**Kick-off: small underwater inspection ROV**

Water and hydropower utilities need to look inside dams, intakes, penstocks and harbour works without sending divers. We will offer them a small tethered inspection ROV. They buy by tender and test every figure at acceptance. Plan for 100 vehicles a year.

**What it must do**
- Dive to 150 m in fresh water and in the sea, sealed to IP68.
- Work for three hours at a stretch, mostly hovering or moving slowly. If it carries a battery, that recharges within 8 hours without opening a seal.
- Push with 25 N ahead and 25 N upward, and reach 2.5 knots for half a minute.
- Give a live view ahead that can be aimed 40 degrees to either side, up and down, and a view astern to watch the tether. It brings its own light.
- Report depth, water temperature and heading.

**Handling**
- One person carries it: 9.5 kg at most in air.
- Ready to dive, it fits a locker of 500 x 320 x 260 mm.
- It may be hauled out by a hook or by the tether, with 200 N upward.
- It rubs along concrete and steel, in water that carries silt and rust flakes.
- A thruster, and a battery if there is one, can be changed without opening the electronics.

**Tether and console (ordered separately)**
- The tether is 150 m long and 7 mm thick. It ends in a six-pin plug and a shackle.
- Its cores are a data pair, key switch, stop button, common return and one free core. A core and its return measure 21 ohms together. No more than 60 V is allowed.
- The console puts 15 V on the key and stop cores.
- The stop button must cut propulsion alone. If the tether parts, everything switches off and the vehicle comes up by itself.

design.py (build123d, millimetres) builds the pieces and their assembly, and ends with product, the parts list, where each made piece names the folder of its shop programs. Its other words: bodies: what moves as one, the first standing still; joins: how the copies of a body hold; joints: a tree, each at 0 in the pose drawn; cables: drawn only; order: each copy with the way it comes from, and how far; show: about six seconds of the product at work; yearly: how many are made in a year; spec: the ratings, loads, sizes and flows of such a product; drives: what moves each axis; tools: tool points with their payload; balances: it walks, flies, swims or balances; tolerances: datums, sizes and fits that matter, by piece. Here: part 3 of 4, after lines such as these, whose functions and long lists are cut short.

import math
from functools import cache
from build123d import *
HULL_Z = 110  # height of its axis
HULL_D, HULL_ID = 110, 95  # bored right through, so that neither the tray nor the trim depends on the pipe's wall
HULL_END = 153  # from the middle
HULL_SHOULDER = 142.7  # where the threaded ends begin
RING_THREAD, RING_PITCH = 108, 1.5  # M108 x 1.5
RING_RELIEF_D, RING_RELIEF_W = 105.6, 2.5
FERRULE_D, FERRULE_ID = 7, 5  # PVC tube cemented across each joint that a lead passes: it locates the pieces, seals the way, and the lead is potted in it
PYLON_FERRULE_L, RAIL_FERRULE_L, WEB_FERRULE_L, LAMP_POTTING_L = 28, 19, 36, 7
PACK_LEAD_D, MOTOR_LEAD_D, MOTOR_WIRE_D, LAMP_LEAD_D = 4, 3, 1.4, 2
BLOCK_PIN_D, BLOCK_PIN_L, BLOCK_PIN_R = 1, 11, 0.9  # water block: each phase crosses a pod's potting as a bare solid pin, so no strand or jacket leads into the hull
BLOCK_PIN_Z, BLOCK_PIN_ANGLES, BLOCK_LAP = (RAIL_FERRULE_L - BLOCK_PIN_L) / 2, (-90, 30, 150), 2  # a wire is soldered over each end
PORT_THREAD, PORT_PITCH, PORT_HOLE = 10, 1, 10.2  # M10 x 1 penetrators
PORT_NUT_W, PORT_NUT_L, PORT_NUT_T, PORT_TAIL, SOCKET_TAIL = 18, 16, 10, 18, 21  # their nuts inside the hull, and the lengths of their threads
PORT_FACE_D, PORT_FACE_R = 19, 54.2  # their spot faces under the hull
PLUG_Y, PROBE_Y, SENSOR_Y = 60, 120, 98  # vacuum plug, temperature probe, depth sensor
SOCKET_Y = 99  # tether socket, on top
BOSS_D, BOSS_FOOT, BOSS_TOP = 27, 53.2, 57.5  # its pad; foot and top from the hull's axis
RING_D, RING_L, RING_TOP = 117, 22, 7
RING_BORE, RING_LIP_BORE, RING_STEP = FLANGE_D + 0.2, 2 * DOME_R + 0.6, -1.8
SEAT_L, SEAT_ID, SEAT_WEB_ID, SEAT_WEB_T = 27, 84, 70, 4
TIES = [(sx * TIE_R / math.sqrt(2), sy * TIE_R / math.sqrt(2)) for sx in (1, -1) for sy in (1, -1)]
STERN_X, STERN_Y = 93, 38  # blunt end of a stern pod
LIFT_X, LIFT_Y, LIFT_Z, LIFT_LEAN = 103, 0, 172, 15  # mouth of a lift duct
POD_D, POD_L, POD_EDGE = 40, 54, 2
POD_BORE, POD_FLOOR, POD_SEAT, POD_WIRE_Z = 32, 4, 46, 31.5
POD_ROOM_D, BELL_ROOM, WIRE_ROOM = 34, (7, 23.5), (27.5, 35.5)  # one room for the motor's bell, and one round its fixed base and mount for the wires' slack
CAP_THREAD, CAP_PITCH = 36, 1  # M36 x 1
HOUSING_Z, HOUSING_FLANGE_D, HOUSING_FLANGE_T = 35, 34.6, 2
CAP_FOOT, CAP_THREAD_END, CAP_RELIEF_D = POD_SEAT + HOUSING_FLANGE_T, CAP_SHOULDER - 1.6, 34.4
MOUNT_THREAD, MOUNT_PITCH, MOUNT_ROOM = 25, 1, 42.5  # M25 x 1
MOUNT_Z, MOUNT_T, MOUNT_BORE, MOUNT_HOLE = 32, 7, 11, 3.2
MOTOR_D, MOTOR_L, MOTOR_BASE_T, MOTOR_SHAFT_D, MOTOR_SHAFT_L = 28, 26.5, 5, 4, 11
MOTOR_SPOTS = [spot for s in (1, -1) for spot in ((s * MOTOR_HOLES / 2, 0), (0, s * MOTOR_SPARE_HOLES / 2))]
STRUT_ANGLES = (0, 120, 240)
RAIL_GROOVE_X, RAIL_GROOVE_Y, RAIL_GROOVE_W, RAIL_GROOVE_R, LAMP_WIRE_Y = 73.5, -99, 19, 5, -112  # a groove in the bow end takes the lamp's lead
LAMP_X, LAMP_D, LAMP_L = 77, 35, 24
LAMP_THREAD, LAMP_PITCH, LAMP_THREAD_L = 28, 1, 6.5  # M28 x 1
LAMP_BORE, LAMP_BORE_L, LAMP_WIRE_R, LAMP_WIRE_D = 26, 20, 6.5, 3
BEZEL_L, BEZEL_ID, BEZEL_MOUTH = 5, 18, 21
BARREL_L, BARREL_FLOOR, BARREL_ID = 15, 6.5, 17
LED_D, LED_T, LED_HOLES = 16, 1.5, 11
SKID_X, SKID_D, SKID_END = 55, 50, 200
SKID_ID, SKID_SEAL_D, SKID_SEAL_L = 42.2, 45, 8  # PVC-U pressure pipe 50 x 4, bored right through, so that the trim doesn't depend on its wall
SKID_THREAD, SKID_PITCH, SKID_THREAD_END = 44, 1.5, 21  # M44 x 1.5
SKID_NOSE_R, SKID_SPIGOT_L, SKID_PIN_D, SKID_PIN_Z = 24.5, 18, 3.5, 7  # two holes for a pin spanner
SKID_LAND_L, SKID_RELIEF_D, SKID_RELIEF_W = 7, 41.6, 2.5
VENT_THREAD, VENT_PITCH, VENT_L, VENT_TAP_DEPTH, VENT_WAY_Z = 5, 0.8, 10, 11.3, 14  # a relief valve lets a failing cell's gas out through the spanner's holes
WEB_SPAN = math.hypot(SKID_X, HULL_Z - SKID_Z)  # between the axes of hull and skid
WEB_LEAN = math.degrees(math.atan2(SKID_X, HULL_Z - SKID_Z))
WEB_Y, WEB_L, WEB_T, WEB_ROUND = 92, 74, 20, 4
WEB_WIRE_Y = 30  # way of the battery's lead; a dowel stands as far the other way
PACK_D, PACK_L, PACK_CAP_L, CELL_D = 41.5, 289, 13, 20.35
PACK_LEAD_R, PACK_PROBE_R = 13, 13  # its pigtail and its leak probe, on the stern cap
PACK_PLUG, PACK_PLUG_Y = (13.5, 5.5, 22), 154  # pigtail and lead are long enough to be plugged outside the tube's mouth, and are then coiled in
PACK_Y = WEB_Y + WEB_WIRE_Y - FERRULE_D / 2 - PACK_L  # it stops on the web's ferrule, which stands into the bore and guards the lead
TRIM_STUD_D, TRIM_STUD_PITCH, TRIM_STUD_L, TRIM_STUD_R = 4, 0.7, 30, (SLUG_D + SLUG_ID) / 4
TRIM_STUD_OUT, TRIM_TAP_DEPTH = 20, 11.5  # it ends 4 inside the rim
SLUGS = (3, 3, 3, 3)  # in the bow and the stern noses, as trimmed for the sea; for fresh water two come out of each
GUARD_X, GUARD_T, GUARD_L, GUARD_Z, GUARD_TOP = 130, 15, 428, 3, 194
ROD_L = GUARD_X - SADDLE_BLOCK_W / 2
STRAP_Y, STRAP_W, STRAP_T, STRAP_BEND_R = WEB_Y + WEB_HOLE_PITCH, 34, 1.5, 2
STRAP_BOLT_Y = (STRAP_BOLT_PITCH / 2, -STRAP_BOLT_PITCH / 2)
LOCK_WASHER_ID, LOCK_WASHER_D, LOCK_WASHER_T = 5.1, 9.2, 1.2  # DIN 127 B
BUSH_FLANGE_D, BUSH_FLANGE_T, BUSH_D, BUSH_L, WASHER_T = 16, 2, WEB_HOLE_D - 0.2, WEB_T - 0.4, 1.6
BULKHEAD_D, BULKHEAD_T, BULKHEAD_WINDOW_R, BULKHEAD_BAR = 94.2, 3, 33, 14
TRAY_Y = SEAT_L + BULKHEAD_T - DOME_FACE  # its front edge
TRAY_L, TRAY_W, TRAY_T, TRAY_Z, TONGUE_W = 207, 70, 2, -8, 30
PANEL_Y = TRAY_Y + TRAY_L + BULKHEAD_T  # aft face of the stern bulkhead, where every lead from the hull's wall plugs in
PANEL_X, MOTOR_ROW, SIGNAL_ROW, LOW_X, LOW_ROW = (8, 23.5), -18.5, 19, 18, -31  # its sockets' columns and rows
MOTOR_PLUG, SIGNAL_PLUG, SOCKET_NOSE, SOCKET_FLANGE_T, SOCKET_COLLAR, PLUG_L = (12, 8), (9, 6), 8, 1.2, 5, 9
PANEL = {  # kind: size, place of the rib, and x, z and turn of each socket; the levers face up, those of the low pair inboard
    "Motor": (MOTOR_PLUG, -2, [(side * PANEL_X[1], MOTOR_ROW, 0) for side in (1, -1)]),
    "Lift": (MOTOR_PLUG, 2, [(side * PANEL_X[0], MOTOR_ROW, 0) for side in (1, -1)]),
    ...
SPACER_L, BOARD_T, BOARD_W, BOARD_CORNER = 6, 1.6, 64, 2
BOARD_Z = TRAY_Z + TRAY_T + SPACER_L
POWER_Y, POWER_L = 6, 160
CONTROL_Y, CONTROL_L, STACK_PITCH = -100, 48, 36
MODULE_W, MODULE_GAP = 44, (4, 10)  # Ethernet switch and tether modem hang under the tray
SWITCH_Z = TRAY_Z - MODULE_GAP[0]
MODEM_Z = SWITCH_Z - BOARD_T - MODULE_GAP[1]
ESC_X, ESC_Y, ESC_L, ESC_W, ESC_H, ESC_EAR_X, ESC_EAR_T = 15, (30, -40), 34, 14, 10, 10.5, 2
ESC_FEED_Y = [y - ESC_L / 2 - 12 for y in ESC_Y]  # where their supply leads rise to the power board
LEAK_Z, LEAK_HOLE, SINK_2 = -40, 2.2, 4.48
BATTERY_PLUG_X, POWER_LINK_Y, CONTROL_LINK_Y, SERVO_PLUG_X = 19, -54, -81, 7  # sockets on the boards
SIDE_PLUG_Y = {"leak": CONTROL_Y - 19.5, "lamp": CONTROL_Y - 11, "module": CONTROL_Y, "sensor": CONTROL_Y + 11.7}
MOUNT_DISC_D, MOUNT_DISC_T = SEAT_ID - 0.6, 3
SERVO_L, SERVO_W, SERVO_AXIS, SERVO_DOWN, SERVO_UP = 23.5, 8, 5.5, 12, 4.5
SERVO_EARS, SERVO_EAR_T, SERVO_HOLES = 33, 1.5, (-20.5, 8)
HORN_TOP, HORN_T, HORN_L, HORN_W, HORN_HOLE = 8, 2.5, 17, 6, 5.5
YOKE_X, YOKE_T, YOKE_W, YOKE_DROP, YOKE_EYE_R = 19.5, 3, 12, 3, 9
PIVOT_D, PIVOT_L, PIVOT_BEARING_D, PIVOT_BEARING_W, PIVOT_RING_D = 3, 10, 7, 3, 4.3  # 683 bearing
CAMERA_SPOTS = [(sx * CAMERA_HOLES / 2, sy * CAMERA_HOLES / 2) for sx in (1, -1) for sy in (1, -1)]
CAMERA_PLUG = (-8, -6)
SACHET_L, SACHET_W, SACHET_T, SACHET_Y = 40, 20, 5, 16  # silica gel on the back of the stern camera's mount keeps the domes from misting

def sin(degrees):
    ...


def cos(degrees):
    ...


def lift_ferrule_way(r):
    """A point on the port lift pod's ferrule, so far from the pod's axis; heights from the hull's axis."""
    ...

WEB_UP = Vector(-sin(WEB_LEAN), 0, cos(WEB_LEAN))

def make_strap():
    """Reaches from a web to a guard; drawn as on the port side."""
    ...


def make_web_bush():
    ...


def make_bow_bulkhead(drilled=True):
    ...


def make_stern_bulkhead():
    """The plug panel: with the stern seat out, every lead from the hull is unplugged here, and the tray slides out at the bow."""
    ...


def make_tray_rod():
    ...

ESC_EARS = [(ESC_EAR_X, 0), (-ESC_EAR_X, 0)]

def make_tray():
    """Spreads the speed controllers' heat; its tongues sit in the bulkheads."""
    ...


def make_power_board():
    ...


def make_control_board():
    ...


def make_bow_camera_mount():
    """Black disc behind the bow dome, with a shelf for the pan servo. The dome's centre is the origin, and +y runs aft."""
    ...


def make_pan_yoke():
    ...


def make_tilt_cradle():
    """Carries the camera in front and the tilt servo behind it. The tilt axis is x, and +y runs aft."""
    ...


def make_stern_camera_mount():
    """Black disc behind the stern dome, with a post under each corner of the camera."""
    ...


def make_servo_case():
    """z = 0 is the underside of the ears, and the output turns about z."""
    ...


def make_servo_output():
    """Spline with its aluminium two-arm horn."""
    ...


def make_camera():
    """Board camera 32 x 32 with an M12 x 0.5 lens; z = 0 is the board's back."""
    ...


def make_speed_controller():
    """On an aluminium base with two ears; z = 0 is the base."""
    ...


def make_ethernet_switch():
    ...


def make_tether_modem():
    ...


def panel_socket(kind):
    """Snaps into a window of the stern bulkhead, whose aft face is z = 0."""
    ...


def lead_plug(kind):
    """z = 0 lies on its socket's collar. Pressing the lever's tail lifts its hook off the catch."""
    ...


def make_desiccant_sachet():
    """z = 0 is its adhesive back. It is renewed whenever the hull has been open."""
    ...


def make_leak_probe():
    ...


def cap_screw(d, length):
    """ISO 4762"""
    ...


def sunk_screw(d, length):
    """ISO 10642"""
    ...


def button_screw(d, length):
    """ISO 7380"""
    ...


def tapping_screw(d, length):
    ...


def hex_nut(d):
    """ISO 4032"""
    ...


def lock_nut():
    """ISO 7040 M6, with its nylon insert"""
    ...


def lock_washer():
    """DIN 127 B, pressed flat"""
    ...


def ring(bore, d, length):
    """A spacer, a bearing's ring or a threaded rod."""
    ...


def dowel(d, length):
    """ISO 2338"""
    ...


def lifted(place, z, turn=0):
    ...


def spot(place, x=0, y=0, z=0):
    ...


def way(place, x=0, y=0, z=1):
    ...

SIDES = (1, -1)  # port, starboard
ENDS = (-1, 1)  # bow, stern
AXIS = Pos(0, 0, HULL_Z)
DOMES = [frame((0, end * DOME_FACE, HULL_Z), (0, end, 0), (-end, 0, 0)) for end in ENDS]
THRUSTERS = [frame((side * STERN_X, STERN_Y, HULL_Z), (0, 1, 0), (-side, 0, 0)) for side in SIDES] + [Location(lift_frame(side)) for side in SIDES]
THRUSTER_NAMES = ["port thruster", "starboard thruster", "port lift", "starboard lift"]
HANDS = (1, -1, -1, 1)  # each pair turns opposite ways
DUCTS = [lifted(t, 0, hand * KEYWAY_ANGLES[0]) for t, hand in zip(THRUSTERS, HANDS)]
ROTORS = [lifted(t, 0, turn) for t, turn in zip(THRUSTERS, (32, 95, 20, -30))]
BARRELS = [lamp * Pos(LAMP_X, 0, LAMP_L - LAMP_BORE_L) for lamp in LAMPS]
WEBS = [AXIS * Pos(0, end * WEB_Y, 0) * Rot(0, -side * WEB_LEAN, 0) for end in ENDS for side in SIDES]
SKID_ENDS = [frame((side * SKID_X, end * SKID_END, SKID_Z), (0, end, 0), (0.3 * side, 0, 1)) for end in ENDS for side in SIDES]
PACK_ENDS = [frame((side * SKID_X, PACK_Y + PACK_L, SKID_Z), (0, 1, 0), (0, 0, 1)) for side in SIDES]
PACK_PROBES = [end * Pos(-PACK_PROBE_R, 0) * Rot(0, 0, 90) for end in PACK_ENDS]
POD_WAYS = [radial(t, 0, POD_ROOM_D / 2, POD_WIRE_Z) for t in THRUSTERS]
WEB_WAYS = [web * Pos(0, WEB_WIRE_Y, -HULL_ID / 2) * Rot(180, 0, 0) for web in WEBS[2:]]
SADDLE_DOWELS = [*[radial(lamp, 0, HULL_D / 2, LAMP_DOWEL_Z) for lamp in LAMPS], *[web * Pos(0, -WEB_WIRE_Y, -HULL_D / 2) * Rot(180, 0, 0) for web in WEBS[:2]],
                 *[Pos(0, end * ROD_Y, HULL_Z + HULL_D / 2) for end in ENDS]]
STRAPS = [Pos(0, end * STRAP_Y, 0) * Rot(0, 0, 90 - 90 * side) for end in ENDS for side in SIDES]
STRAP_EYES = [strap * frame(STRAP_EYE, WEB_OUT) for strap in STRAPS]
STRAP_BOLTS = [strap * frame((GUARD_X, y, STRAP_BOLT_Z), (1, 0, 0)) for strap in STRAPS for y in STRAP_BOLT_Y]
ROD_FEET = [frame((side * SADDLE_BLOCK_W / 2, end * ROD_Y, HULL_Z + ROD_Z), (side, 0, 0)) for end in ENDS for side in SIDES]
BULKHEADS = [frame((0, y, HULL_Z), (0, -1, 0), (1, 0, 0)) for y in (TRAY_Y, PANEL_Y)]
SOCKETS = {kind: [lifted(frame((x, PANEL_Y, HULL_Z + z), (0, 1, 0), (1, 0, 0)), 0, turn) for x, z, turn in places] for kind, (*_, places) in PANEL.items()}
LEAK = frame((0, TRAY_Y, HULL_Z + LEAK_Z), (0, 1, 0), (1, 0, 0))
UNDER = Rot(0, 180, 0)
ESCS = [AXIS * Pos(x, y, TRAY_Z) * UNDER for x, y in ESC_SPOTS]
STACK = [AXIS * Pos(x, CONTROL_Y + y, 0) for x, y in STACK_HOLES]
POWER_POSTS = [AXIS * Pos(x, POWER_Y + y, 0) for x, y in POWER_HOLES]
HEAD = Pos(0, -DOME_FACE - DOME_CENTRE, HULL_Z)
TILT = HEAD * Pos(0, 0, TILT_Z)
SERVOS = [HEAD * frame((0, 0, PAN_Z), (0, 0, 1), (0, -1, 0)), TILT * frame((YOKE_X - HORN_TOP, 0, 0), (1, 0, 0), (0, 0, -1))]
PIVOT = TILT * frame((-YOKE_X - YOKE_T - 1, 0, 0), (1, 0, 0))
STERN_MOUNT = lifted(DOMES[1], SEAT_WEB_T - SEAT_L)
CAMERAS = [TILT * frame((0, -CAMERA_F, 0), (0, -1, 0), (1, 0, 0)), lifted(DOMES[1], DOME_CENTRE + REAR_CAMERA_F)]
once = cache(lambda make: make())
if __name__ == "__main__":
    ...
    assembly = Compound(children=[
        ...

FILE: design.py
        *[lifted(foot, ROD_L + GUARD_T) * sunk_screw(5, 30) for foot in ROD_FEET],  # Rod screw
        *[strap * once(make_strap) for strap in STRAPS],  # Strap
        *[lifted(eye, -WEB_T) * once(make_web_bush) for eye in STRAP_EYES],  # Web bush
        *[lifted(eye, STRAP_T) * button_screw(6, 35) for eye in STRAP_EYES],  # Web screw
        *[lifted(eye, -WEB_T - BUSH_FLANGE_T) * UNDER * ring(6.4, 12, WASHER_T) for eye in STRAP_EYES],  # Web washer
        *[lifted(eye, -WEB_T - BUSH_FLANGE_T - WASHER_T) * UNDER * lock_nut() for eye in STRAP_EYES],  # Web nut
        *[lifted(bolt, GUARD_T) * sunk_screw(5, 30) for bolt in STRAP_BOLTS],  # Guard screw
        *[lifted(bolt, -STRAP_T) * UNDER * lock_washer() for bolt in STRAP_BOLTS],  # Guard washer
        *[lifted(bolt, -STRAP_T - LOCK_WASHER_T) * UNDER * hex_nut(5) for bolt in STRAP_BOLTS],  # Guard nut

        BULKHEADS[0] * make_bow_bulkhead(),  # Bow bulkhead-1
        BULKHEADS[1] * make_stern_bulkhead(),  # Stern bulkhead-1
        *[place * panel_socket("Motor") for place in SOCKETS["Motor"]],  # Motor socket
        *[place * panel_socket("Lift") for place in SOCKETS["Lift"]],  # Lift socket
        *[place * panel_socket("Signal") for place in SOCKETS["Signal"]],  # Signal socket
        *[place * panel_socket("Lamp") for place in SOCKETS["Lamp"]],  # Lamp socket
        *[place * panel_socket("Modem") for place in SOCKETS["Modem"]],  # Modem socket
        *[place * panel_socket("Camera") for place in SOCKETS["Camera"]],  # Camera socket
        *[lifted(place, SOCKET_COLLAR) * lead_plug("Motor") for place in SOCKETS["Motor"]],  # Motor plug
        *[lifted(place, SOCKET_COLLAR) * lead_plug("Lift") for place in SOCKETS["Lift"]],  # Lift plug
        *[lifted(place, SOCKET_COLLAR) * lead_plug("Signal") for place in SOCKETS["Signal"]],  # Signal plug
        *[lifted(place, SOCKET_COLLAR) * lead_plug("Lamp") for place in SOCKETS["Lamp"]],  # Lamp plug
        *[lifted(place, SOCKET_COLLAR) * lead_plug("Modem") for place in SOCKETS["Modem"]],  # Modem plug
        *[lifted(place, SOCKET_COLLAR) * lead_plug("Camera") for place in SOCKETS["Camera"]],  # Camera plug
        *[BULKHEADS[0] * Pos(x, y, -TRAY_L) * once(make_tray_rod) for x, y in TIES],  # Tray rod
        *[DOMES[0] * Pos(x, y, SEAT_WEB_T + MOUNT_DISC_T - SEAT_L) * cap_screw(3, 20) for x, y in TIES],  # Tray bow screw
        *[BULKHEADS[1] * Pos(x, y, 0) * UNDER * cap_screw(3, 12) for x, y in TIES],  # Tray stern screw
        lifted(AXIS, TRAY_Z) * make_tray(),  # Tray-1
        AXIS * Pos(0, POWER_Y, BOARD_Z) * make_power_board(),  # Power board-1
        AXIS * Pos(0, CONTROL_Y, BOARD_Z) * make_control_board(),  # Control board-1
        *[lifted(post, TRAY_Z + TRAY_T) * ring(3.2, 6, SPACER_L) for post in POWER_POSTS + STACK],  # Board spacer
        *[lifted(post, BOARD_Z + BOARD_T) * cap_screw(3, 16) for post in POWER_POSTS],  # Board screw
        *[lifted(post, TRAY_Z) * UNDER * hex_nut(3) for post in POWER_POSTS],  # Board nut
        *[esc * once(make_speed_controller) for esc in ESCS],  # Speed controller
        *[esc * Pos(x, y, ESC_EAR_T) * button_screw(3, 8) for esc in ESCS for x, y in ESC_EARS],  # Controller screw
        *[esc * Pos(x, y, -TRAY_T) * UNDER * hex_nut(3) for esc in ESCS for x, y in ESC_EARS],  # Controller nut
        AXIS * Pos(0, CONTROL_Y, SWITCH_Z) * UNDER * make_ethernet_switch(),  # Ethernet switch-1
        AXIS * Pos(0, CONTROL_Y, MODEM_Z) * UNDER * make_tether_modem(),  # Tether modem-1
        *[lifted(post, SWITCH_Z) * ring(3.2, 6, MODULE_GAP[0]) for post in STACK],  # Switch spacer
        *[lifted(post, MODEM_Z) * ring(3.2, 6, MODULE_GAP[1]) for post in STACK],  # Modem spacer
        *[lifted(post, BOARD_Z + BOARD_T) * cap_screw(3, 30) for post in STACK],  # Stack screw
        *[lifted(post, MODEM_Z - BOARD_T) * UNDER * hex_nut(3) for post in STACK],  # Stack nut
        *[place * once(make_leak_probe) for place in [LEAK] + PACK_PROBES],  # Leak probe
        lifted(LEAK, -BULKHEAD_T) * UNDER * sunk_screw(2, 8),  # Probe screw-1
        lifted(LEAK, BOARD_T) * hex_nut(2),  # Probe nut-1

        HEAD * make_bow_camera_mount(),  # Bow camera mount-1
        HEAD * make_pan_yoke(),  # Pan yoke-1
        TILT * make_tilt_cradle(),  # Tilt cradle-1
        *[servo * once(make_servo_case) for servo in SERVOS],  # Servo case
        *[servo * once(make_servo_output) for servo in SERVOS],  # Servo output
        *[servo * Pos(x, 0, SERVO_EAR_T) * tapping_screw(2.2, 6.5) for servo in SERVOS for x in SERVO_HOLES],  # Servo screw
        *[SERVOS[0] * Pos(0, s * HORN_HOLE, HORN_TOP + YOKE_T) * sunk_screw(2, 6) for s in SIDES],  # Pan horn screw
        *[SERVOS[1] * Pos(0, s * HORN_HOLE, HORN_TOP + YOKE_T) * cap_screw(2, 5) for s in SIDES],  # Tilt horn screw
        PIVOT * ring(PIVOT_RING_D, PIVOT_BEARING_D, PIVOT_BEARING_W),  # Tilt bearing outer-1
        PIVOT * ring(PIVOT_D, PIVOT_RING_D, PIVOT_BEARING_W),  # Tilt bearing inner-1
        PIVOT * dowel(PIVOT_D, PIVOT_L),  # Tilt pin-1
        *[camera * once(make_camera) for camera in CAMERAS],  # Camera
        *[camera * Pos(x, y, BOARD_T) * tapping_screw(2.2, 6.5) for camera in CAMERAS for x, y in CAMERA_SPOTS],  # Camera screw
        STERN_MOUNT * make_stern_camera_mount(),  # Stern camera mount-1
        *[STERN_MOUNT * Pos(x, y, MOUNT_DISC_T) * cap_screw(3, 10) for x, y in TIES],  # Stern mount screw
        *[STERN_MOUNT * Pos(x, y, -SEAT_WEB_T) * UNDER * hex_nut(3) for x, y in TIES],  # Stern mount nut
        STERN_MOUNT * Pos(0, SACHET_Y) * UNDER * make_desiccant_sachet(),  # Desiccant sachet-1
    ])


# ======================================================================== Product
YELLOW, STAINLESS = "#e2dc1c paint", "stainless steel"
PVC, ALUMINIUM, A4, ACETAL = "PVC", "aluminium 6061-T6", "stainless steel 316", "acetal (POM)"


def thread(male, d, pitch, start, end, x=0, y=0):
    return {"male": male, "d": d, "pitch": pitch, "from": [x, y, start], "to": [x, y, end]}


def made(name, material, finish, *threads):
    entry = {"folder": name.lower().replace(" ", "_"), "material": material, "finish": finish}
    return name, {**entry, "threads": list(threads)} if threads else entry


def unit(bought, material, finish, grams, *threads):
    entry = {"bought": bought, "material": material, "finish": finish, "grams": grams}
    return {**entry, "threads": list(threads)} if threads else entry


def stainless(bought):
    return {"bought": bought, "material": A4, "finish": STAINLESS}


def nitrile(size):
    return {"bought": f"ORING {size}", "material": "rubber NBR", "finish": "black rubber"}


def nylon_spacer(length):
    return unit(f"round spacer M3 x {length}, bore 3.2, outside 6, nylon", "PA6", "white plastic", round(0.023 * length, 2))


MOTOR = "brushless outrunner motor 2214, 400 KV, 14.8 V, 80 W, shaft 4 with flat"
SERVO = "hobby servo sub-micro 9 g, 8 mm case, metal gears, aluminium horn, 5 V, 0.22 N m"
POLES = {MOTOR_PLUG: "3 poles, pitch 3, 10 A", SIGNAL_PLUG: "6 poles, pitch 1, 1 A"}
PIECES = dict([
    made("Hull tube", PVC, YELLOW, *[thread(True, RING_THREAD, RING_PITCH, e * HULL_END, e * (HULL_SHOULDER + RING_RELIEF_W)) for e in ENDS]),
    made("Socket boss", PVC, YELLOW),
    made("Port nut", ALUMINIUM, "aluminium", {"male": False, "d": PORT_THREAD, "pitch": PORT_PITCH, "from": [0, HULL_ID / 2 - PORT_NUT_T, 0], "to": [0, HULL_ID / 2, 0]}),
    made("Port rail", PVC, YELLOW),
    made("Starboard rail", PVC, YELLOW),
    made("Stern pylon", PVC, YELLOW),
    *[made(name, PVC, "grey plastic") for name in ("Locating dowel", "Pylon ferrule", "Rail ferrule", "Web ferrule")],
    made("Lamp housing", PVC, YELLOW, thread(False, LAMP_THREAD, LAMP_PITCH, LAMP_L, LAMP_L - LAMP_THREAD_L, x=LAMP_X)),
    made("Web", PVC, YELLOW),
    made("Skid tube", PVC, YELLOW, *[thread(False, SKID_THREAD, SKID_PITCH, e * (SKID_END - SKID_SEAL_L), e * (SKID_END - SKID_THREAD_END)) for e in ENDS]),
    made("Handle saddle", PVC, YELLOW),
    made("Handle", "PP", "#e2dc1c plastic"),
    made("Dome seat", ACETAL, "black plastic"),
    made("Dome", "acrylic", "clear"),
    made("Dome ring", ACETAL, "black plastic", thread(False, RING_THREAD, RING_PITCH, RING_TOP - RING_L, RING_STEP)),
    made("Motor pod", PVC, YELLOW, thread(False, CAP_THREAD, CAP_PITCH, POD_L, POD_SEAT)),
    made("Pod cap", PVC, YELLOW, thread(True, CAP_THREAD, CAP_PITCH, CAP_FOOT, CAP_THREAD_END)),
    made("Bearing housing", ALUMINIUM, "aluminium", thread(False, MOUNT_THREAD, MOUNT_PITCH, HOUSING_Z, MOUNT_ROOM)),
    made("Motor mount", ALUMINIUM, "aluminium", thread(True, MOUNT_THREAD, MOUNT_PITCH, MOUNT_Z, MOUNT_Z + MOUNT_T)),
    made("Coupling", "brass C360", "brass"),
    made("Propeller shaft", A4, STAINLESS),
    made("Bearing spacer", ALUMINIUM, "aluminium"),
    made("Left propeller", "aluminium A356", "aluminium"),
    made("Right propeller", "aluminium A356", "aluminium"),
    made("Duct", ALUMINIUM, "aluminium"),
    made("Duct strut", ALUMINIUM, "aluminium"),
    made("Lamp barrel", ALUMINIUM, "aluminium"),
    made("Lamp sleeve", "brass C260", "brass"),
    made("Lamp bezel", ALUMINIUM, "aluminium", thread(True, LAMP_THREAD, LAMP_PITCH, 0, BEZEL_L)),
    made("Skid nose", ACETAL, "black plastic", thread(True, SKID_THREAD, SKID_PITCH, -SKID_SPIGOT_L, -SKID_LAND_L - SKID_RELIEF_W),
         thread(False, VENT_THREAD, VENT_PITCH, 0, VENT_TAP_DEPTH), thread(False, TRIM_STUD_D, TRIM_STUD_PITCH, 0, TRIM_TAP_DEPTH, y=TRIM_STUD_R)),
    made("Battery pad", "foam", "dark grey foam"),
    made("Trim slug", "mild steel S235", "zinc steel"),
    made("Guard", "PP", "#f1eee6 plastic"),
    made("Cross rod", "PP", "#f1eee6 plastic"),
    made("Strap", A4, STAINLESS),
    made("Web bush", ACETAL, "white plastic"),
    made("Bow bulkhead", ACETAL, "black plastic"),
    made("Stern bulkhead", ACETAL, "black plastic"),
    made("Tray rod", ACETAL, "black plastic"),
    made("Tray", "aluminium 5052-H32", "aluminium"),
    made("Power board", "FR4", "green"),
    made("Control board", "FR4", "green"),
    made("Bow camera mount", "PA12", "black plastic"),
    made("Stern camera mount", "PA12", "black plastic"),
    made("Pan yoke", "PA12", "black plastic"),
    made("Tilt cradle", "PA12", "black plastic"),
    made("Shaft spacer", A4, STAINLESS),
]) | {
    "Motor stator": unit(MOTOR, "copper on silicon steel", "copper", 36, *[thread(False, 3, 0.5, 0, -MOTOR_BASE_T, x, y) for x, y in MOTOR_SPOTS]),
    "Motor rotor": unit(MOTOR, "aluminium and steel", "grey anodised", 30),
    "Lip seal": unit("rotary shaft seal 5 x 12 x 4, FKM-covered steel case with a PTFE lip, 20 bar", "rubber FKM", "black rubber", 0.7),
    "Servo case": unit(SERVO, "aluminium", "dark red anodised", 8),
    "Servo output": unit(SERVO, "aluminium", "aluminium", 1, *[thread(False, 2, 0.4, HORN_TOP, HORN_TOP - HORN_T, y=s * HORN_HOLE) for s in SIDES]),
    "Camera": unit("IP board camera 1080p, 1/2.8 inch, lens 2.8 mm, 12 V 1.5 W", "FR4", "black plastic", 16),
    "LED module": unit("LED module 16 mm with current regulator, white, 120 degrees, 12 V 3 W", "aluminium", "#f3efc0 plastic", 1.5),
    "Lamp glass": unit("borosilicate window 20 x 4", "glass", "clear", 2.8),
    "Battery pack": unit("lithium-ion battery pack 4S2P 20700, 14.4 V 8 Ah, 25 A, with balancing protection board, thermistor and pigtail", "cells in shrink sleeve", "blue plastic", 560),  # cells of 63 g
    "Speed controller": unit("reversible brushless speed controller, 7 to 26 V, 20 A", "aluminium", "blue anodised", 14),
    "Ethernet switch": unit("Ethernet switch module, 3 ports, 12 V 0.7 W", "FR4", "dark blue plastic", 16),
    "Tether modem": unit("two-wire tether modem module with Ethernet and serial port, 12 V 2 W", "FR4", "dark blue plastic", 22),
    "Tether socket": unit("subsea bulkhead connector, 6 pins, M10 x 1, 60 V 5 A, 30 bar", A4, STAINLESS, 23, thread(True, PORT_THREAD, PORT_PITCH, 0, -SOCKET_TAIL)),
    "Depth sensor": unit("depth sensor 30 bar, I2C, 5 V, M10 x 1", A4, STAINLESS, 16, thread(True, PORT_THREAD, PORT_PITCH, 0, -PORT_TAIL)),
    "Temperature probe": unit("water temperature sensor, I2C, 5 V, M10 x 1", A4, STAINLESS, 16, thread(True, PORT_THREAD, PORT_PITCH, 0, -PORT_TAIL)),
    "Vacuum plug": unit("subsea vacuum test plug with relief valve, opens at 0.5 bar inside, M10 x 1", A4, STAINLESS, 15, thread(True, PORT_THREAD, PORT_PITCH, 0, -PORT_TAIL)),
    **{f"{kind} socket": unit(f"keyed snap-in panel socket, coding {key}, {POLES[size]}", "PA6", "light grey plastic", 1.5 if size == MOTOR_PLUG else 0.7) for key, (kind, (size, *_)) in zip("ABCDEF", PANEL.items())},
    **{f"{kind} plug": unit(f"keyed plug with thumb latch and crimp contacts, coding {key}, {POLES[size]}", "PA6", "white plastic", 1.5 if size == MOTOR_PLUG else 0.7) for key, (kind, (size, *_)) in zip("ABCDEF", PANEL.items())},
    "Phase pin": unit("solid terminal pin 1 x 11, tinned copper", "copper", "tin", 0.08),
    "Leak probe": unit("leak sensor with two sponge electrodes", "FR4", "white plastic", 1),
    "Desiccant sachet": unit("self-adhesive silica gel sachet 40 x 20 x 5", "silica gel", "white plastic", 3),
    "Guard washer": unit("spring lock washer M5, DIN 127 B, 5.1 x 9.2 x 1.2, stainless", A4, STAINLESS, 0.4),
    "Drive pin": unit("slotted spring pin ISO 8752 2 x 10, stainless", A4, STAINLESS, 0.15),
    "Slip washer": unit("flat washer 96 x 104 x 0.5, PTFE", "PTFE", "white plastic", 1.4),
    "Seal shim": unit("shim ring DIN 988 6 x 12 x 1, stainless", A4, STAINLESS, 0.65),
    "Pack plug": unit("keyed cable plug and socket XT30 2+2, 15 A, 30 A peak", "PA6", "yellow plastic", 4),
    "Relief valve": unit("relief valve M5 x 10 with head and O-ring groove, opens at 1 bar inside, holds 30 bar outside", A4, STAINLESS, 4, thread(True, VENT_THREAD, VENT_PITCH, 0, -VENT_L)),
    **{f"{name} potting": unit("epoxy potting resin", "epoxy resin", "black plastic", grams) for name, grams in (("Motor", 0.3), ("Pack", 0.3), ("Lamp", 0.15))},
    "Shaft bearing inner": {"bought": "BEARING 625"},
    "Shaft bearing outer": {"bought": "BEARING 625"},
    "Tilt bearing inner": {"bought": "BEARING 683"},
    "Tilt bearing outer": {"bought": "BEARING 683"},
    "Seat O-ring": nitrile("90x2.5"),
    "Dome O-ring": nitrile("91x2"),
    "Port O-ring": nitrile("11x1.5"),
    "Pod O-ring": nitrile("29x1.5"),
    "Barrel O-ring": nitrile("23x1.5"),
    "Glass O-ring": nitrile("20x1.5"),
    "Skid O-ring": nitrile("41x2"),
    "Valve O-ring": nitrile("6x1.5"),
    "Board spacer": nylon_spacer(SPACER_L),
    "Switch spacer": nylon_spacer(MODULE_GAP[0]),
    "Modem spacer": nylon_spacer(MODULE_GAP[1]),
} | {name: stainless(size) for name, size in {
    "Seat dowel": "ISO2338 2x14", "Tilt pin": "ISO2338 3x10", "Shaft clip": "DIN6799 4",
    "Motor screw": "ISO7380 M3x8", "Set screw": "ISO4026 M3x3", "Propeller screw": "ISO10642 M2.5x12", "Duct screw": "ISO10642 M2.5x25",
    "LED screw": "ISO4762 M2x6", "Trim stud": "ROD M4x30", "Trim nut": "ISO4032 M4",
    "Handle stud": "ROD M5x60", "Rod screw": "ISO10642 M5x30", "Web screw": "ISO7380 M6x35", "Web washer": "ISO7089 M6", "Web nut": "ISO7040 M6",
    "Guard screw": "ISO10642 M5x30", "Guard nut": "ISO4032 M5",
    "Tray bow screw": "ISO4762 M3x20", "Tray stern screw": "ISO4762 M3x12", "Board screw": "ISO4762 M3x16", "Board nut": "ISO4032 M3",
    "Controller screw": "ISO7380 M3x8", "Controller nut": "ISO4032 M3", "Stack screw": "ISO4762 M3x30", "Stack nut": "ISO4032 M3",
    "Servo screw": "TAPPING 2.2x6.5", "Camera screw": "TAPPING 2.2x6.5", "Probe screw": "ISO10642 M2x8", "Probe nut": "ISO4032 M2",
    "Pan horn screw": "ISO10642 M2x6", "Tilt horn screw": "ISO4762 M2x5",
    "Stern mount screw": "ISO4762 M3x10", "Stern mount nut": "ISO4032 M3",
}.items()}


def copies(name, k=1, each=1):
    """Names of the copies of a piece that belong to the k-th thruster, lamp or end."""
    return [f"{name}-{(k - 1) * each + i}" for i in range(1, each + 1)]


def propeller(k):
    hand = HANDS[k - 1]
    return f"{'Left' if hand > 0 else 'Right'} propeller-{HANDS[:k].count(hand)}"


def rotor(k):
    singles = [f"{name}-{k}" for name in ("Motor rotor", "Coupling", "Propeller shaft", "Shaft spacer", "Shaft clip", "Drive pin", "Propeller screw")]
    return singles + copies("Set screw", k, 2) + copies("Shaft bearing inner", k, 2) + [propeller(k)]


# ---- Order of assembly
def put(names, direction=(0, 0, 1), travel=20):
    return {"put": [names] if isinstance(names, str) else names, "from": direction, "travel": travel}


def group(name, steps, direction, travel):
    return [{"group": name, "steps": steps}, put("@" + name, direction, travel)]


def first(name):
    return {"put": [name]}


def thruster_steps(k):
    out, side = way(ROTORS[k - 1]), way(ROTORS[k - 1], 1, 0, 0)
    inner, outer, sets = copies("Shaft bearing inner", k, 2), copies("Shaft bearing outer", k, 2), copies("Set screw", k, 2)
    spokes = [way(DUCTS[k - 1], cos(a), sin(a), 0) for a in STRUT_ANGLES]
    motor = [first(f"Motor mount-{k}"), put([f"Motor stator-{k}", f"Motor rotor-{k}"], -out, 15), put(copies("Motor screw", k, 2), out, 25)]
    spindle = [first(f"Propeller shaft-{k}"), put(f"Shaft clip-{k}", -side, 10), put([inner[1], outer[1]], -out, 25), put(f"Shaft spacer-{k}", -out, 20), put(f"Bearing spacer-{k}", -out, 20),
               put([inner[0], outer[0]], -out, 15), put(f"Coupling-{k}", -out, 10), put(sets[1], side, 6), *group(f"motor {k}", motor, -out, 20), put(sets[0], side, 12)]
    cartridge = [first(f"Bearing housing-{k}"), put(f"Pod O-ring-{k}", -out, 15), *group(f"spindle {k}", spindle, -out, 70),
                 *[put(name, out, 28) for name in (f"Lip seal-{2 * k - 1}", f"Seal shim-{k}", f"Lip seal-{2 * k}")], put(f"Pod cap-{k}", out, 55),
                 put(f"Drive pin-{k}", side, 10), put(propeller(k), out, 16), put(f"Propeller screw-{k}", out, 15),
                 *[put(strut, spoke, 5) for strut, spoke in zip(copies("Duct strut", k, 3), spokes)], put(f"Duct-{k}", out, 45),
                 *[put(screw, spoke, 28) for screw, spoke in zip(copies("Duct screw", k, 3), spokes)]]
    return group(f"thruster {k}", cartridge, out, 55)


def lamp_steps(k):
    barrel = [first(f"Lamp barrel-{k}"), put(f"Barrel O-ring-{k}", AFT, 10), put(f"Lamp sleeve-{k}", AFT, 10), put(f"LED module-{k}", AHEAD, 12), put(copies("LED screw", k, 2), AHEAD, 15),
              put(f"Lamp glass-{k}", AHEAD, 8), put(f"Glass O-ring-{k}", AHEAD, 5)]
    return [*group(f"lamp {k}", barrel, AHEAD, 35), put(f"Lamp bezel-{k}", AHEAD, 10)]


def nose_steps(k):
    out, slugs = way(SKID_ENDS[k - 1]), [f"Trim slug-{sum(SLUGS[:k - 1]) + i}" for i in range(1, SLUGS[k - 1] + 1)]
    inner = [f"Skid O-ring-{k}", f"Valve O-ring-{k}", f"Relief valve-{k}", f"Trim stud-{k}", *slugs, f"Trim nut-{k}"]
    return group(f"nose {k}", [first(f"Skid nose-{k}"), *[put(name, -out, 30) for name in inner]], out, 35)


def skid_steps(k):
    pack = [first(f"Battery pack-{k}"), put(f"Battery pad-{k}", AHEAD, 10), put(f"Leak probe-{k + 1}", AFT, 10)]
    return [*group(f"battery {k}", pack, AHEAD, PACK_L + 60), put(f"Pack plug-{k}", AFT, 60), *nose_steps(k), *nose_steps(k + 2)]


def feed_through(ferrule, n, direction):
    """A pod's ferrule is potted on the bench with its pins and wires, and proved at 20 bar before it is cemented in."""
    steps = [first(ferrule), put(copies("Phase pin", n, 3), direction), {"put": [f"Motor potting-{n}"], "in_place": "poured"}]
    return group(f"feed-through {n}", steps, direction, 20)


def side_steps(k):
    """Each piece of one side goes onto a ferrule or a dowel in the hull."""
    beam, lift, down = BEAMS[k - 1], -way(POD_WAYS[k + 1]), -way(WEBS[k - 1])
    pods = [group(f"pod {n}", [first(f"Motor pod-{n}"), put(f"Locating dowel-{len(SADDLE_DOWELS) + n}", way(POD_WAYS[n - 1]), 10)], out, 20) for n, out in ((k, beam), (k + 2, lift))]
    return [*feed_through(f"Rail ferrule-{k}", k + 2, lift), put(RAILS[k - 1], lift, 30), *pods[1], put(f"Locating dowel-{k}", beam), put(f"Lamp housing-{k}", beam),
            *feed_through(f"Pylon ferrule-{k}", k, beam), put(f"Stern pylon-{k}", beam, 30), *pods[0],
            put(f"Locating dowel-{k + 2}", down), put(f"Web-{k}", down), put(f"Web ferrule-{k}", down), put(f"Web-{k + 2}", down, 35), put(f"Skid tube-{k}", down)]


def guard_steps(k):
    beam, each = BEAMS[k - 1], len(STRAP_BOLT_Y)
    screws, washers, nuts = [copies(name, k, each) + copies(name, k + 2, each) for name in ("Guard screw", "Guard washer", "Guard nut")]
    return [put([f"Cross rod-{k}", f"Cross rod-{k + 2}"], beam, 15), put(f"Guard-{k}", beam, 20), put([f"Rod screw-{k}", f"Rod screw-{k + 2}", *screws], beam, 32),
            put(washers, BEAMS[2 - k], 15), put(nuts, BEAMS[2 - k], 15)]


def seat_steps(k):
    out = way(DOMES[k - 1])
    return [first(f"Dome seat-{k}"), *[put(seal, -out, 22) for seal in copies("Seat O-ring", k, 2)], put(f"Dome O-ring-{k}", out, 5)]


AHEAD, AFT, PORT, STARBOARD, ABOVE, BELOW = (0, -1, 0), (0, 1, 0), (1, 0, 0), (-1, 0, 0), (0, 0, 1), (0, 0, -1)
BEAMS = (PORT, STARBOARD)
RAILS = ("Port rail-1", "Starboard rail-1")
POTTED = [pair for k in (1, 2) for pair in ((f"Pack potting-{k}", f"Web ferrule-{k}"), (f"Lamp potting-{k}", "Hull tube-1"))]
PANEL_SOCKETS, PANEL_PLUGS = [[name for kind, places in SOCKETS.items() for name in copies(f"{kind} {half}", 1, len(places))] for half in ("socket", "plug")]
DOWELLED = [*copies("Lamp housing", 1, 2), *copies("Web", 1, 2), *copies("Handle saddle", 1, 2), *copies("Motor pod", 1, 4)]
TILT_STEPS = [first("Tilt cradle-1"), put(["Servo case-2", "Servo output-2"], PORT, 16), put(copies("Servo screw", 2, 2), PORT, 12),
              put("Camera-1", AHEAD, 10), put(copies("Camera screw", 1, 4), AHEAD, 10)]
PIVOT_STEPS = [first("Tilt pin-1"), put(["Tilt bearing inner-1", "Tilt bearing outer-1"], STARBOARD, 6)]
HEAD_STEPS = [first("Bow camera mount-1"), put(["Servo case-1", "Servo output-1"], ABOVE, 15), put(copies("Servo screw", 1, 2), ABOVE, 10),
              put("Pan yoke-1", ABOVE, 10), put(copies("Pan horn screw", 1, 2), ABOVE, 10), *group("tilt head", TILT_STEPS, ABOVE, 35),
              put(copies("Tilt horn screw", 1, 2), PORT, 10), *group("tilt pivot", PIVOT_STEPS, STARBOARD, 12)]
TRAY_STEPS = [first("Tray-1"), put(copies("Speed controller", 1, 4), BELOW, 10), put(copies("Controller screw", 1, 8), BELOW, 12), put(copies("Controller nut", 1, 8), ABOVE, 6),
              put(copies("Board spacer", 1, 10), ABOVE, 10), put(["Power board-1", "Control board-1"], ABOVE, 10),
              put(copies("Board screw", 1, 6), ABOVE, 20), put(copies("Board nut", 1, 6), BELOW, 8), put(copies("Stack screw", 1, 4), ABOVE, 35), put(copies("Switch spacer", 1, 4), BELOW, 25),
              put("Ethernet switch-1", BELOW, 25), put(copies("Modem spacer", 1, 4), BELOW, 20), put("Tether modem-1", BELOW, 10), put(copies("Stack nut", 1, 4), BELOW, 10),
              *group("plug panel", [first("Stern bulkhead-1"), put(PANEL_SOCKETS, AFT, 12)], AFT, 12),
              put(copies("Tray rod", 1, 4), AHEAD, 10), put(copies("Tray stern screw", 1, 4), AFT, 15),
              *group("bow bulkhead", [first("Bow bulkhead-1"), put("Probe screw-1", AHEAD, 10), put("Leak probe-1", AFT, 6), put("Probe nut-1", AFT, 5)], AHEAD, 10)]
BOW_STEPS = [*seat_steps(1), *group("tray", TRAY_STEPS, AFT, 10), *group("camera head", HEAD_STEPS, AHEAD, 30), put(copies("Tray bow screw", 1, 4), AHEAD, 25)]
STERN_STEPS = [*seat_steps(2), put("Stern camera mount-1", AFT, 30), put(copies("Stern mount screw", 1, 4), AFT, 30), put(copies("Stern mount nut", 1, 4), AHEAD, 8),
               put("Camera-2", AFT, 10), put(copies("Camera screw", 2, 4), AFT, 10), put("Desiccant sachet-1", AHEAD, 10)]
ORDER = [
    first("Hull tube-1"), put("Socket boss-1", ABOVE, 10),
    *side_steps(1), *side_steps(2), put(["Locating dowel-5", "Locating dowel-6"], ABOVE, 10), put(copies("Handle saddle", 1, 2), ABOVE, 25),
    *[{"put": [name], "in_place": "poured"} for name, _ in POTTED],
    *[step for k, eye in enumerate(STRAP_EYES, 1) for step in (put(f"Web bush-{k}", -way(eye), 22), put(f"Strap-{k}", way(eye), 10),
                                                                 put(f"Web screw-{k}", way(eye), 37), put(f"Web washer-{k}", -way(eye), 12), put(f"Web nut-{k}", -way(eye), 12))],
    *[put(nut, AFT, 110) for nut in ("Port nut-1", "Port nut-2", "Port nut-4", "Port nut-3")], put("Port O-ring-1", ABOVE, 5), put("Tether socket-1", ABOVE, 25),
    put(["Port O-ring-2", "Port O-ring-3", "Port O-ring-4"], BELOW, 5), put(["Vacuum plug-1", "Temperature probe-1", "Depth sensor-1"], BELOW, 20),
    *[step for k in (1, 2, 3, 4) for step in thruster_steps(k)],
    *[step for k in (1, 2) for step in lamp_steps(k) + skid_steps(k)],
    put("Seat dowel-1", AHEAD, 10), put("Seat dowel-2", AFT, 10), *group("bow", BOW_STEPS, AHEAD, 245),
    put(PANEL_PLUGS, AFT, 80), *group("stern", STERN_STEPS, AFT, 35),
    *[put(f"{name}-{k}", out, 75) for k, out in enumerate((AHEAD, AFT), 1) for name in ("Dome", "Slip washer", "Dome ring")],
    put("Handle-1", ABOVE, 25), put(copies("Handle stud", 1, 2), PORT, 50),
    *guard_steps(1), *guard_steps(2),
]

JOINS = [
    # The PVC-U pieces are solvent-cemented into one body. It is painted as a whole, but each piece lists its own coat
    # Motor mounts, and the screws and nuts of thrusters, camera head and tray, are set with medium thread-locker where they run in metal; they count as plain threads
    # The duct screws go in wet with it, which seals the sea out of their threads in the aluminium
    *[[name, "Hull tube-1", "glue"] for name in ("Socket boss-1", *RAILS, *copies("Stern pylon", 1, 2), *copies("Lamp housing", 1, 2), *copies("Web", 1, 4), *copies("Handle saddle", 1, 2))],
    *[join for k in (1, 2) for join in ([f"Lamp housing-{k}", RAILS[k - 1], "glue"], [f"Motor pod-{k}", f"Stern pylon-{k}", "glue"], [f"Motor pod-{k + 2}", RAILS[k - 1], "glue"],
                                        [f"Skid tube-{k}", f"Web-{k}", "glue"], [f"Skid tube-{k}", f"Web-{k + 2}", "glue"], [f"Seat dowel-{k}", "Hull tube-1", "glue"])],
    *[[f"Locating dowel-{k}", name, "glue"] for k, name in enumerate(DOWELLED, 1)],
    *[[f"Locating dowel-{k}", "Hull tube-1", "glue"] for k in range(1, len(SADDLE_DOWELS) + 1)],
    *[[f"{kind} ferrule-{k}", name, "glue"] for k in (1, 2) for kind, *names in (("Pylon", f"Stern pylon-{k}", f"Motor pod-{k}"), ("Rail", RAILS[k - 1], f"Motor pod-{k + 2}"),
                                                                              ("Web", f"Web-{k + 2}", f"Skid tube-{k}")) for name in ("Hull tube-1", *names)],
    *[[*pair, "glue"] for pair in POTTED],
    *[[f"Motor potting-{k}", name, "glue"] for k, ferrule_name in enumerate(copies("Pylon ferrule", 1, 2) + copies("Rail ferrule", 1, 2), 1) for name in (ferrule_name, *copies("Phase pin", k, 3))],
    *[join for k in (1, 2) for join in ([f"Lamp sleeve-{k}", f"Lamp barrel-{k}", "glue"], [f"Battery pad-{k}", f"Battery pack-{k}", "glue"], [f"Leak probe-{k + 1}", f"Battery pack-{k}", "glue"])],
    *[join for socket, plug in zip(PANEL_SOCKETS, PANEL_PLUGS) for join in ([socket, "Stern bulkhead-1", "snap"], [plug, socket, "snap"])],
    *[[f"Drive pin-{k}", f"Propeller shaft-{k}", "press"] for k in (1, 2, 3, 4)],
    *[[f"Shaft clip-{k}", f"Propeller shaft-{k}", "snap"] for k in (1, 2, 3, 4)],
    *[[name, f"Propeller shaft-{k}", "press"] for k in (1, 2, 3, 4) for name in copies("Shaft bearing inner", k, 2)],
    *[[name, f"Bearing housing-{k}", "press"] for k in (1, 2, 3, 4) for name in copies("Lip seal", k, 2)],
    ["Tilt pin-1", "Tilt cradle-1", "glue"], ["Tilt bearing inner-1", "Tilt pin-1", "press"], ["Tilt bearing outer-1", "Pan yoke-1", "glue"],
    ["Desiccant sachet-1", "Stern camera mount-1", "glue"],
]

# ---- Wiring
def lead(d, cores, colour, *corners, body="hull", moving=0):
    """A cable of so many cores through those corners, each rounded to 3.5 diameters. Its first points, as many as moving, ride on that body."""
    corners = [Vector(c) for c in corners]
    runs = [(b - a).normalized() for a, b in zip(corners, corners[1:])]
    points = [(corners[0], runs[0])]
    for corner, before, after in zip(corners[1:], runs, runs[1:]):
        tangent = 3.5 * d * math.tan(math.radians(before.get_angle(after)) / 2)
        points += [(corner - before * tangent, before), (corner + after * tangent, after)]
    points.append((corners[-1], runs[-1]))
    return {"d": d, "cores": cores, "finish": colour + " rubber", "through": [[body if i < moving else "hull", [round(v, 2) for v in p], [round(v, 3) for v in t]] for i, (p, t) in enumerate(points)]}


def coiled(d, cores, colour, place, rows, start, end):
    """A cable's slack, wound round the z axis of place through (radius, angle, height) rows. It leaves along start and arrives along end."""
    points = [spot(place, r * cos(angle), r * sin(angle), z) for r, angle, z in rows]
    runs = [Vector(start), *[(b - a).normalized() for a, b in zip(points, points[2:])], Vector(end)]
    return {"d": d, "cores": cores, "finish": colour + " rubber", "through": [["hull", [round(v, 2) for v in p], [round(v, 3) for v in t]] for p, t in zip(points, runs)]}


def joined(first_part, second_part):
    """One cable of two lengths, the second of which begins where the first ends."""
    return {**first_part, "through": first_part["through"] + second_part["through"][1:]}


def inside(x, y, z):
    """A point, with its height taken from the hull's axis."""
    return Vector(x, y, HULL_Z + z)


ESC_LEAD_Z, PLUG_Z, EDGE = TRAY_Z - ESC_H / 2, BOARD_Z + BOARD_T + 2, BOARD_W / 2
SWITCH_PLUG_Z, MODEM_PLUG_Z = SWITCH_Z - BOARD_T - 2.5, MODEM_Z - BOARD_T - 2.5
STACK_BOW, STACK_STERN, POWER_STERN = CONTROL_Y - MODULE_W / 2, CONTROL_Y + MODULE_W / 2, POWER_Y + POWER_L / 2


SOCKET_END, PLUG_END = PANEL_Y - SOCKET_NOSE, PANEL_Y + SOCKET_COLLAR + PLUG_L
WALL_X, LIFT_LEAD_Z = 40, -7.5  # the leads are tacked along the wall, in line with the stern bulkhead's notches


def loop_to_plug(x, z, turn_y, plug_x, plug_z):
    """Aft past the plug panel, and back in a loop to a plug on it."""
    return [inside(x, turn_y, z), inside(plug_x, turn_y, plug_z), inside(plug_x, PLUG_END, plug_z)]


def pack_leads(k, s):
    """In a skid: the pack's pigtail with its leak probe's pair, and the lead from the plug to the power board."""
    end, up, r, plug_z = PACK_ENDS[k], Vector(s * WEB_UP.X, 0, WEB_UP.Z), PACK_LEAD_R, PACK_PLUG_Y - PACK_Y - PACK_L
    nose_r, nose_angle = math.hypot(r, PACK_PLUG[2] / 2), math.degrees(math.atan2(PACK_PLUG[2] / 2, r))
    across, wire_y, mouth = way(end, 0, -s, 0), WEB_Y + WEB_WIRE_Y, WEB_SPAN - HULL_ID / 2 - WEB_FERRULE_L
    pigtail = [(r, s * 360, 0), (r, s * 335, 13), *[(r + 2, s * angle, z) for angle, z in ((280, 21), (220, 26), (160, 30), (100, plug_z - 1.5))], (nose_r, s * nose_angle, plug_z)]
    slack = [(nose_r, -s * nose_angle, plug_z), (r + 3, -s * 100, plug_z + 3), (r + 3, -s * 160, plug_z + 4), (r + 1, -s * 210, plug_z), (r, -s * 260, plug_z - 8),
             (mouth - 14, -s * WEB_LEAN, FERRULE_D / 2 + 14), (mouth, -s * WEB_LEAN, FERRULE_D / 2)]
    rising = [spot(WEB_WAYS[k], z=WEB_FERRULE_L), inside(0, wire_y, 0) - up * 30, inside(s * BATTERY_PLUG_X, wire_y - 12, PLUG_Z + 2), inside(s * BATTERY_PLUG_X, POWER_STERN, PLUG_Z + 2)]
    return [
        coiled(PACK_LEAD_D, 4, "red", end, pigtail, AFT, across),
        lead(1.2, 2, "grey", spot(PACK_PROBES[k], 0, -3.5, 0.8), spot(end, r - PACK_LEAD_D / 2, 0, 0.8)),
        joined(coiled(PACK_LEAD_D, 4, "red", end, slack, across, up), lead(PACK_LEAD_D, 4, "red", *rising)),
        lead(1.2, 2, "grey", spot(WEB_WAYS[k], z=-1), spot(WEB_WAYS[k], z=-7), inside(s * 33, wire_y - 8, 0), inside(s * (PANEL_X[1] + 2.5), PLUG_END + 6, SIGNAL_ROW), inside(s * (PANEL_X[1] + 2.5), PLUG_END, SIGNAL_ROW)),
    ]


def pod_wires(k):
    """From the pins to the motor's base: the slack lies a third of a turn round the wire room."""
    pod, lie, aside = THRUSTERS[k], MOTOR_D / 2 + 0.8, (MOTOR_WIRE_D - MOTOR_LEAD_D) / 2
    rows = [(lie, 15, POD_WIRE_Z), (lie + 0.3, 55, MOUNT_Z + 1), (lie + 1, 95, MOUNT_Z - 0.5), (MOTOR_D / 2, 125, MOUNT_Z - MOTOR_BASE_T / 2)]
    entry = [spot(pod, x, y, POD_WIRE_Z) for x, y in ((POD_ROOM_D / 2 + BLOCK_PIN_Z, aside), (lie + 0.7, aside), (lie * cos(15), lie * sin(15)))]
    return joined(lead(MOTOR_WIRE_D, 3, "blue", *entry), coiled(MOTOR_WIRE_D, 3, "blue", pod, rows, way(pod, -sin(15), cos(15), 0), way(pod, cos(245), sin(245), 0)))


def hull_leads(k, s):
    """The other leads of one side that stay in the hull: the two thrusters, the lamp and a probe."""
    (inner, outer), probe_y, lift = [s * x for x in PANEL_X], (SENSOR_Y, PROBE_Y)[k], lift_ferrule_way(POD_ROOM_D / 2 + RAIL_FERRULE_L + 11)
    pins = (0, -0.1, BLOCK_PIN_Z + BLOCK_PIN_L)
    return [
        lead(MOTOR_LEAD_D, 3, "blue", spot(POD_WAYS[k], *pins), inside(s * WALL_X, STERN_Y + POD_WIRE_Z, 0), *loop_to_plug(s * WALL_X, 0, PLUG_END + 11.5, outer, MOTOR_ROW)),
        lead(MOTOR_LEAD_D, 3, "blue", spot(POD_WAYS[k + 2], *pins), inside(s * lift.X, LIFT_Y, lift.Z), inside(s * WALL_X, LIFT_Y + 35, LIFT_LEAD_Z),
             *loop_to_plug(s * WALL_X, LIFT_LEAD_Z, PLUG_END + 15.5, inner, MOTOR_ROW)),
        lead(LAMP_LEAD_D, 2, "black", spot(BARRELS[k], -LAMP_WIRE_R, 0, BARREL_FLOOR + LED_T), inside(s * (LAMP_X - LAMP_WIRE_R), LAMP_WIRE_Y, 0), inside(s * 43.5, LAMP_WIRE_Y, 0),
             inside(s * 43.5, LAMP_WIRE_Y + 27, 6), *loop_to_plug(s * 43.5, 6, PLUG_END + 8, outer, SIGNAL_ROW)),
        lead(2, 4, "grey", inside(0, probe_y, PORT_TAIL - PORT_FACE_R), inside(0, probe_y, -31), inside(inner, max(probe_y + 4, PLUG_END + 10), SIGNAL_ROW), inside(inner, PLUG_END, SIGNAL_ROW)),
    ]


def tray_leads(k, s):
    """The leads of one side that come out with the tray: the speed controllers' supplies and outputs, those of lamp and probe, and the supply of modem or Ethernet switch."""
    (inner, outer), (aft, fore) = [s * x for x in PANEL_X], [y + ESC_L / 2 for y in ESC_Y]
    to_modem = [inside(41, SIDE_PLUG_Y["module"], -13), inside(24, STACK_STERN + 10, -20), inside(7, STACK_STERN + 12, MODEM_PLUG_Z), inside(7, STACK_STERN, MODEM_PLUG_Z)]
    to_switch = [inside(-41, CONTROL_Y, SWITCH_PLUG_Z), inside(-MODULE_W / 2, CONTROL_Y, SWITCH_PLUG_Z)]
    return [
        *[lead(3, 3, "red", inside(s * ESC_X, y - ESC_L / 2, ESC_LEAD_Z), inside(s * ESC_X, feed, ESC_LEAD_Z), inside(s * ESC_X, feed, BOARD_Z)) for y, feed in zip(ESC_Y, ESC_FEED_Y)],
        lead(3, 3, "blue", inside(s * ESC_X, aft, ESC_LEAD_Z), inside(s * ESC_X, aft + 7, ESC_LEAD_Z), inside(outer, SOCKET_END - 7, MOTOR_ROW), inside(outer, SOCKET_END, MOTOR_ROW)),
        lead(3, 3, "blue", inside(s * ESC_X, fore, ESC_LEAD_Z), inside(s * ESC_X, fore + 5, ESC_LEAD_Z), inside(inner, fore + 18, MOTOR_ROW - 3), inside(inner, aft + 11, MOTOR_ROW - 3),
             inside(inner, SOCKET_END - 5, MOTOR_ROW), inside(inner, SOCKET_END, MOTOR_ROW)),
        lead(2, 4, "black", inside(outer, SOCKET_END, SIGNAL_ROW), inside(outer, SOCKET_END - 8, SIGNAL_ROW), inside(s * 36, 50, SIGNAL_ROW), inside(s * 39, LAMP_WIRE_Y + 12, 14),
             inside(s * 39.5, SIDE_PLUG_Y["lamp"], PLUG_Z), inside(s * EDGE, SIDE_PLUG_Y["lamp"], PLUG_Z)),
        lead(2, 4, "grey", inside(inner, SOCKET_END, SIGNAL_ROW), inside(inner, SOCKET_END - 6, SIGNAL_ROW), inside(s * 37, 50, 13),
             inside(s * 39.5, SIDE_PLUG_Y["sensor"], PLUG_Z), inside(s * EDGE, SIDE_PLUG_Y["sensor"], PLUG_Z)),
        lead(2, 4, "black", inside(s * EDGE, SIDE_PLUG_Y["module"], PLUG_Z), inside(s * 41, SIDE_PLUG_Y["module"], PLUG_Z), *(to_modem, to_switch)[k]),
    ]


# Supply rails
#   14.4 V, 32 A peak: each pack through a 15 A fuse and an ideal diode of its own, then the 33 A main relay, on the power board.
#     It feeds four 20 A speed controllers, each behind a 10 A fuse, 7.6 A peak each (8.4 A in the motor).
#     The ideal diodes let no braking current back into the packs, so the controllers are rated above the clamping voltage of the rail's suppressor diode.
#   12 V, 1.67 A: converter for 9 to 36 V, behind a 3 A fuse and a second relay on the power board, so the rail holds down to empty packs under full thrust.
#     It feeds both lamps (0.25 A each), modem, Ethernet switch, both cameras (through the switch) and the 5 V rail: 1 A, or 1.65 A with both servos stalled.
#   5 V, 2 A: converter on the control board, for both servos (0.7 A at stall), the probes and the 3.3 V regulator (processor, compass and gyro, 0.1 A).
# Each thruster motor has its speed controller and a plug on the stern bulkhead; it is sensorless and has no brake. The controller's supply lead also carries its pulse wire.
# The servos, with their own potentiometers, and the hull's leak probe plug into the control board; the lamps and the depth and temperature probes reach it through the stern bulkhead.
# Each pack's leak probe shares the pack's plug, then the lamp's plug and lead to J4 or J5 (+12V, LAMP, GND, LEAK), and so lies in parallel with the hull's at J10.
# On the control board each kind of side socket has its own number of poles: leak probe 2, lamps 4, probes 5, modules 6.
# Stop circuit: the console feeds each relay's coil with 15 V through a tether core of its own (21 ohm with the return). Its key switch closes the 12 V rail; its stop button opens the main relay alone,
# depth and leak alarm stay. A parted tether drops both, and the vehicle floats up. With the tether off, no pin of the socket is live.
# Charging: on deck, the 16.8 V 3 A constant-current, constant-voltage charger plugs into the tether socket with a 2 m lead, and fills both packs in 6.5 hours, through a 4 A fuse and an ideal diode each.
# The socket's pins: key switch, stop button, charger, return, and the modem's pair.
# A motor's lead is three wires of 0.5 mm2 in thin-wall PVC for 105 C, to which epoxy bonds; they are roughened and degreased, and end on the pins inside the potting.
#   In the pod they are spliced with the cartridge 30 out, and the sleeved splices are tied round the motor mount. It goes home with a third of a turn, which lays the slack in the wire room;
#   by then the motor fills the throat, so no wire reaches the bell. There they are drawn as one flat cable
# The packs' and lamps' leads are PVC too; in the potting each core is bared for 3 mm, staggered, and soldered solid as a water block
# A pack's lead is two wires of 1.5 mm2 and its leak probe's pair; each lead is drawn as one round cable
# Leads end at the sockets of boards, modules and cameras; the plugs in these aren't drawn
CABLES = [
    *[pod_wires(k) for k in range(len(THRUSTERS))],
    *[cable for k, s in enumerate(SIDES) for cable in pack_leads(k, s) + hull_leads(k, s) + tray_leads(k, s)],
    lead(3, 4, "yellow", inside(0, SOCKET_Y - 2, BOSS_TOP - SOCKET_TAIL), inside(0, SOCKET_Y - 2, PLUG_Z + 1), inside(0, POWER_STERN, PLUG_Z + 1)),
    lead(2, 2, "yellow", inside(-1, SOCKET_Y + 2, BOSS_TOP - SOCKET_TAIL), inside(-1, SOCKET_Y + 2, 30), inside(-LOW_X, PLUG_END + 9, LOW_ROW), inside(-LOW_X, PLUG_END, LOW_ROW)),
    lead(2, 2, "yellow", inside(-LOW_X, SOCKET_END, LOW_ROW), inside(-LOW_X, 55, LOW_ROW), inside(-7, 20, MODEM_PLUG_Z), inside(-7, STACK_STERN, MODEM_PLUG_Z)),
    lead(3, 10, "grey", inside(0, POWER_LINK_Y, BOARD_Z + BOARD_T), inside(0, POWER_LINK_Y, 24), inside(0, CONTROL_LINK_Y, 24), inside(0, CONTROL_LINK_Y, BOARD_Z + BOARD_T)),
    lead(1.6, 4, "blue", inside(7, STACK_BOW, MODEM_PLUG_Z), inside(7, STACK_BOW - 7, MODEM_PLUG_Z), inside(7, STACK_BOW - 7, SWITCH_PLUG_Z), inside(7, STACK_BOW, SWITCH_PLUG_Z)),
    # the stern camera's lead has a turn of slack, so that its plug is pulled with the seat in hand
    joined(lead(2, 6, "blue", spot(CAMERAS[1], *CAMERA_PLUG, -3.5), spot(STERN_MOUNT, *CAMERA_PLUG, -1)),
           coiled(2, 6, "blue", STERN_MOUNT, [(math.hypot(*CAMERA_PLUG), math.degrees(math.atan2(CAMERA_PLUG[1], CAMERA_PLUG[0])), -1), (12, -180, -7), *[(20, angle, -8) for angle in range(-220, -461, -60)],
                                              (31, -468, -16), (math.hypot(LOW_X, LOW_ROW), math.degrees(math.atan2(LOW_ROW, -LOW_X)), PLUG_END - STERN_MOUNT.position.Y)], AHEAD, AHEAD)),
    lead(2, 6, "blue", inside(LOW_X, SOCKET_END, LOW_ROW), inside(LOW_X, 55, LOW_ROW), inside(7, -60, -25), inside(7, -70, SWITCH_PLUG_Z), inside(7, STACK_STERN, SWITCH_PLUG_Z)),
    lead(2, 6, "blue", spot(CAMERAS[0], *CAMERA_PLUG, -3.5), spot(TILT, CAMERA_PLUG[0], 5.5, CAMERA_PLUG[1]), spot(HEAD, -19.5, 14, -1), spot(HEAD, -12, 19, -18), inside(-12, -133, -18),
         inside(-7, -127, SWITCH_PLUG_Z), inside(-7, STACK_BOW, SWITCH_PLUG_Z), body="camera", moving=2),
    lead(1.2, 3, "orange", spot(TILT, 3, SERVO_W / 2, 13), spot(TILT, 3, 11, 13), spot(HEAD, -5, 15, 26), spot(HEAD, -13, 20, 21), spot(HEAD, -SERVO_PLUG_X, 22, 8),
         inside(-SERVO_PLUG_X, -132, PLUG_Z + 1), inside(-SERVO_PLUG_X, CONTROL_Y - CONTROL_L / 2, PLUG_Z), body="camera", moving=2),
    lead(1.2, 3, "orange", spot(HEAD, SERVO_W / 2, 15, -38), spot(HEAD, 11, 15, -38), spot(HEAD, 11, 24, -22), spot(HEAD, SERVO_PLUG_X, 24.5, PLUG_Z),
         inside(SERVO_PLUG_X, CONTROL_Y - CONTROL_L / 2, PLUG_Z)),
    lead(1.2, 2, "grey", spot(LEAK, -11, 0, 1), inside(-20, TRAY_Y + 3, LEAK_Z - 1), inside(-33, TRAY_Y + 5, -30), *[inside(x, SIDE_PLUG_Y["leak"], z) for x, z in ((-42, -12), (-42, PLUG_Z), (-EDGE, PLUG_Z))]),
]

THRUSTER_RATED, THRUSTER_PEAK, THRUSTER_RPM = 0.13, 0.2, 4000  # N m: 5.5 and 8.4 A at 400 KV
SERVO_RATED, SERVO_PEAK, SERVO_SPEED = 0.07, 0.22, 300
product = {
    "name": "Inspection ROV",
    "yearly": 100,
    "pieces": PIECES,
    "bodies": {
        "hull": ["Hull tube-1"],
        **{name: rotor(k) for k, name in enumerate(THRUSTER_NAMES, 1)},
        "yoke": ["Pan yoke-1", "Servo output-1", "Servo output-2", "Tilt bearing outer-1", *copies("Pan horn screw", 1, 2), *copies("Tilt horn screw", 1, 2)],
        "camera": ["Tilt cradle-1", "Servo case-2", "Camera-1", "Tilt pin-1", "Tilt bearing inner-1", *copies("Servo screw", 2, 2), *copies("Camera screw", 1, 4)],
    },
    "joins": JOINS,
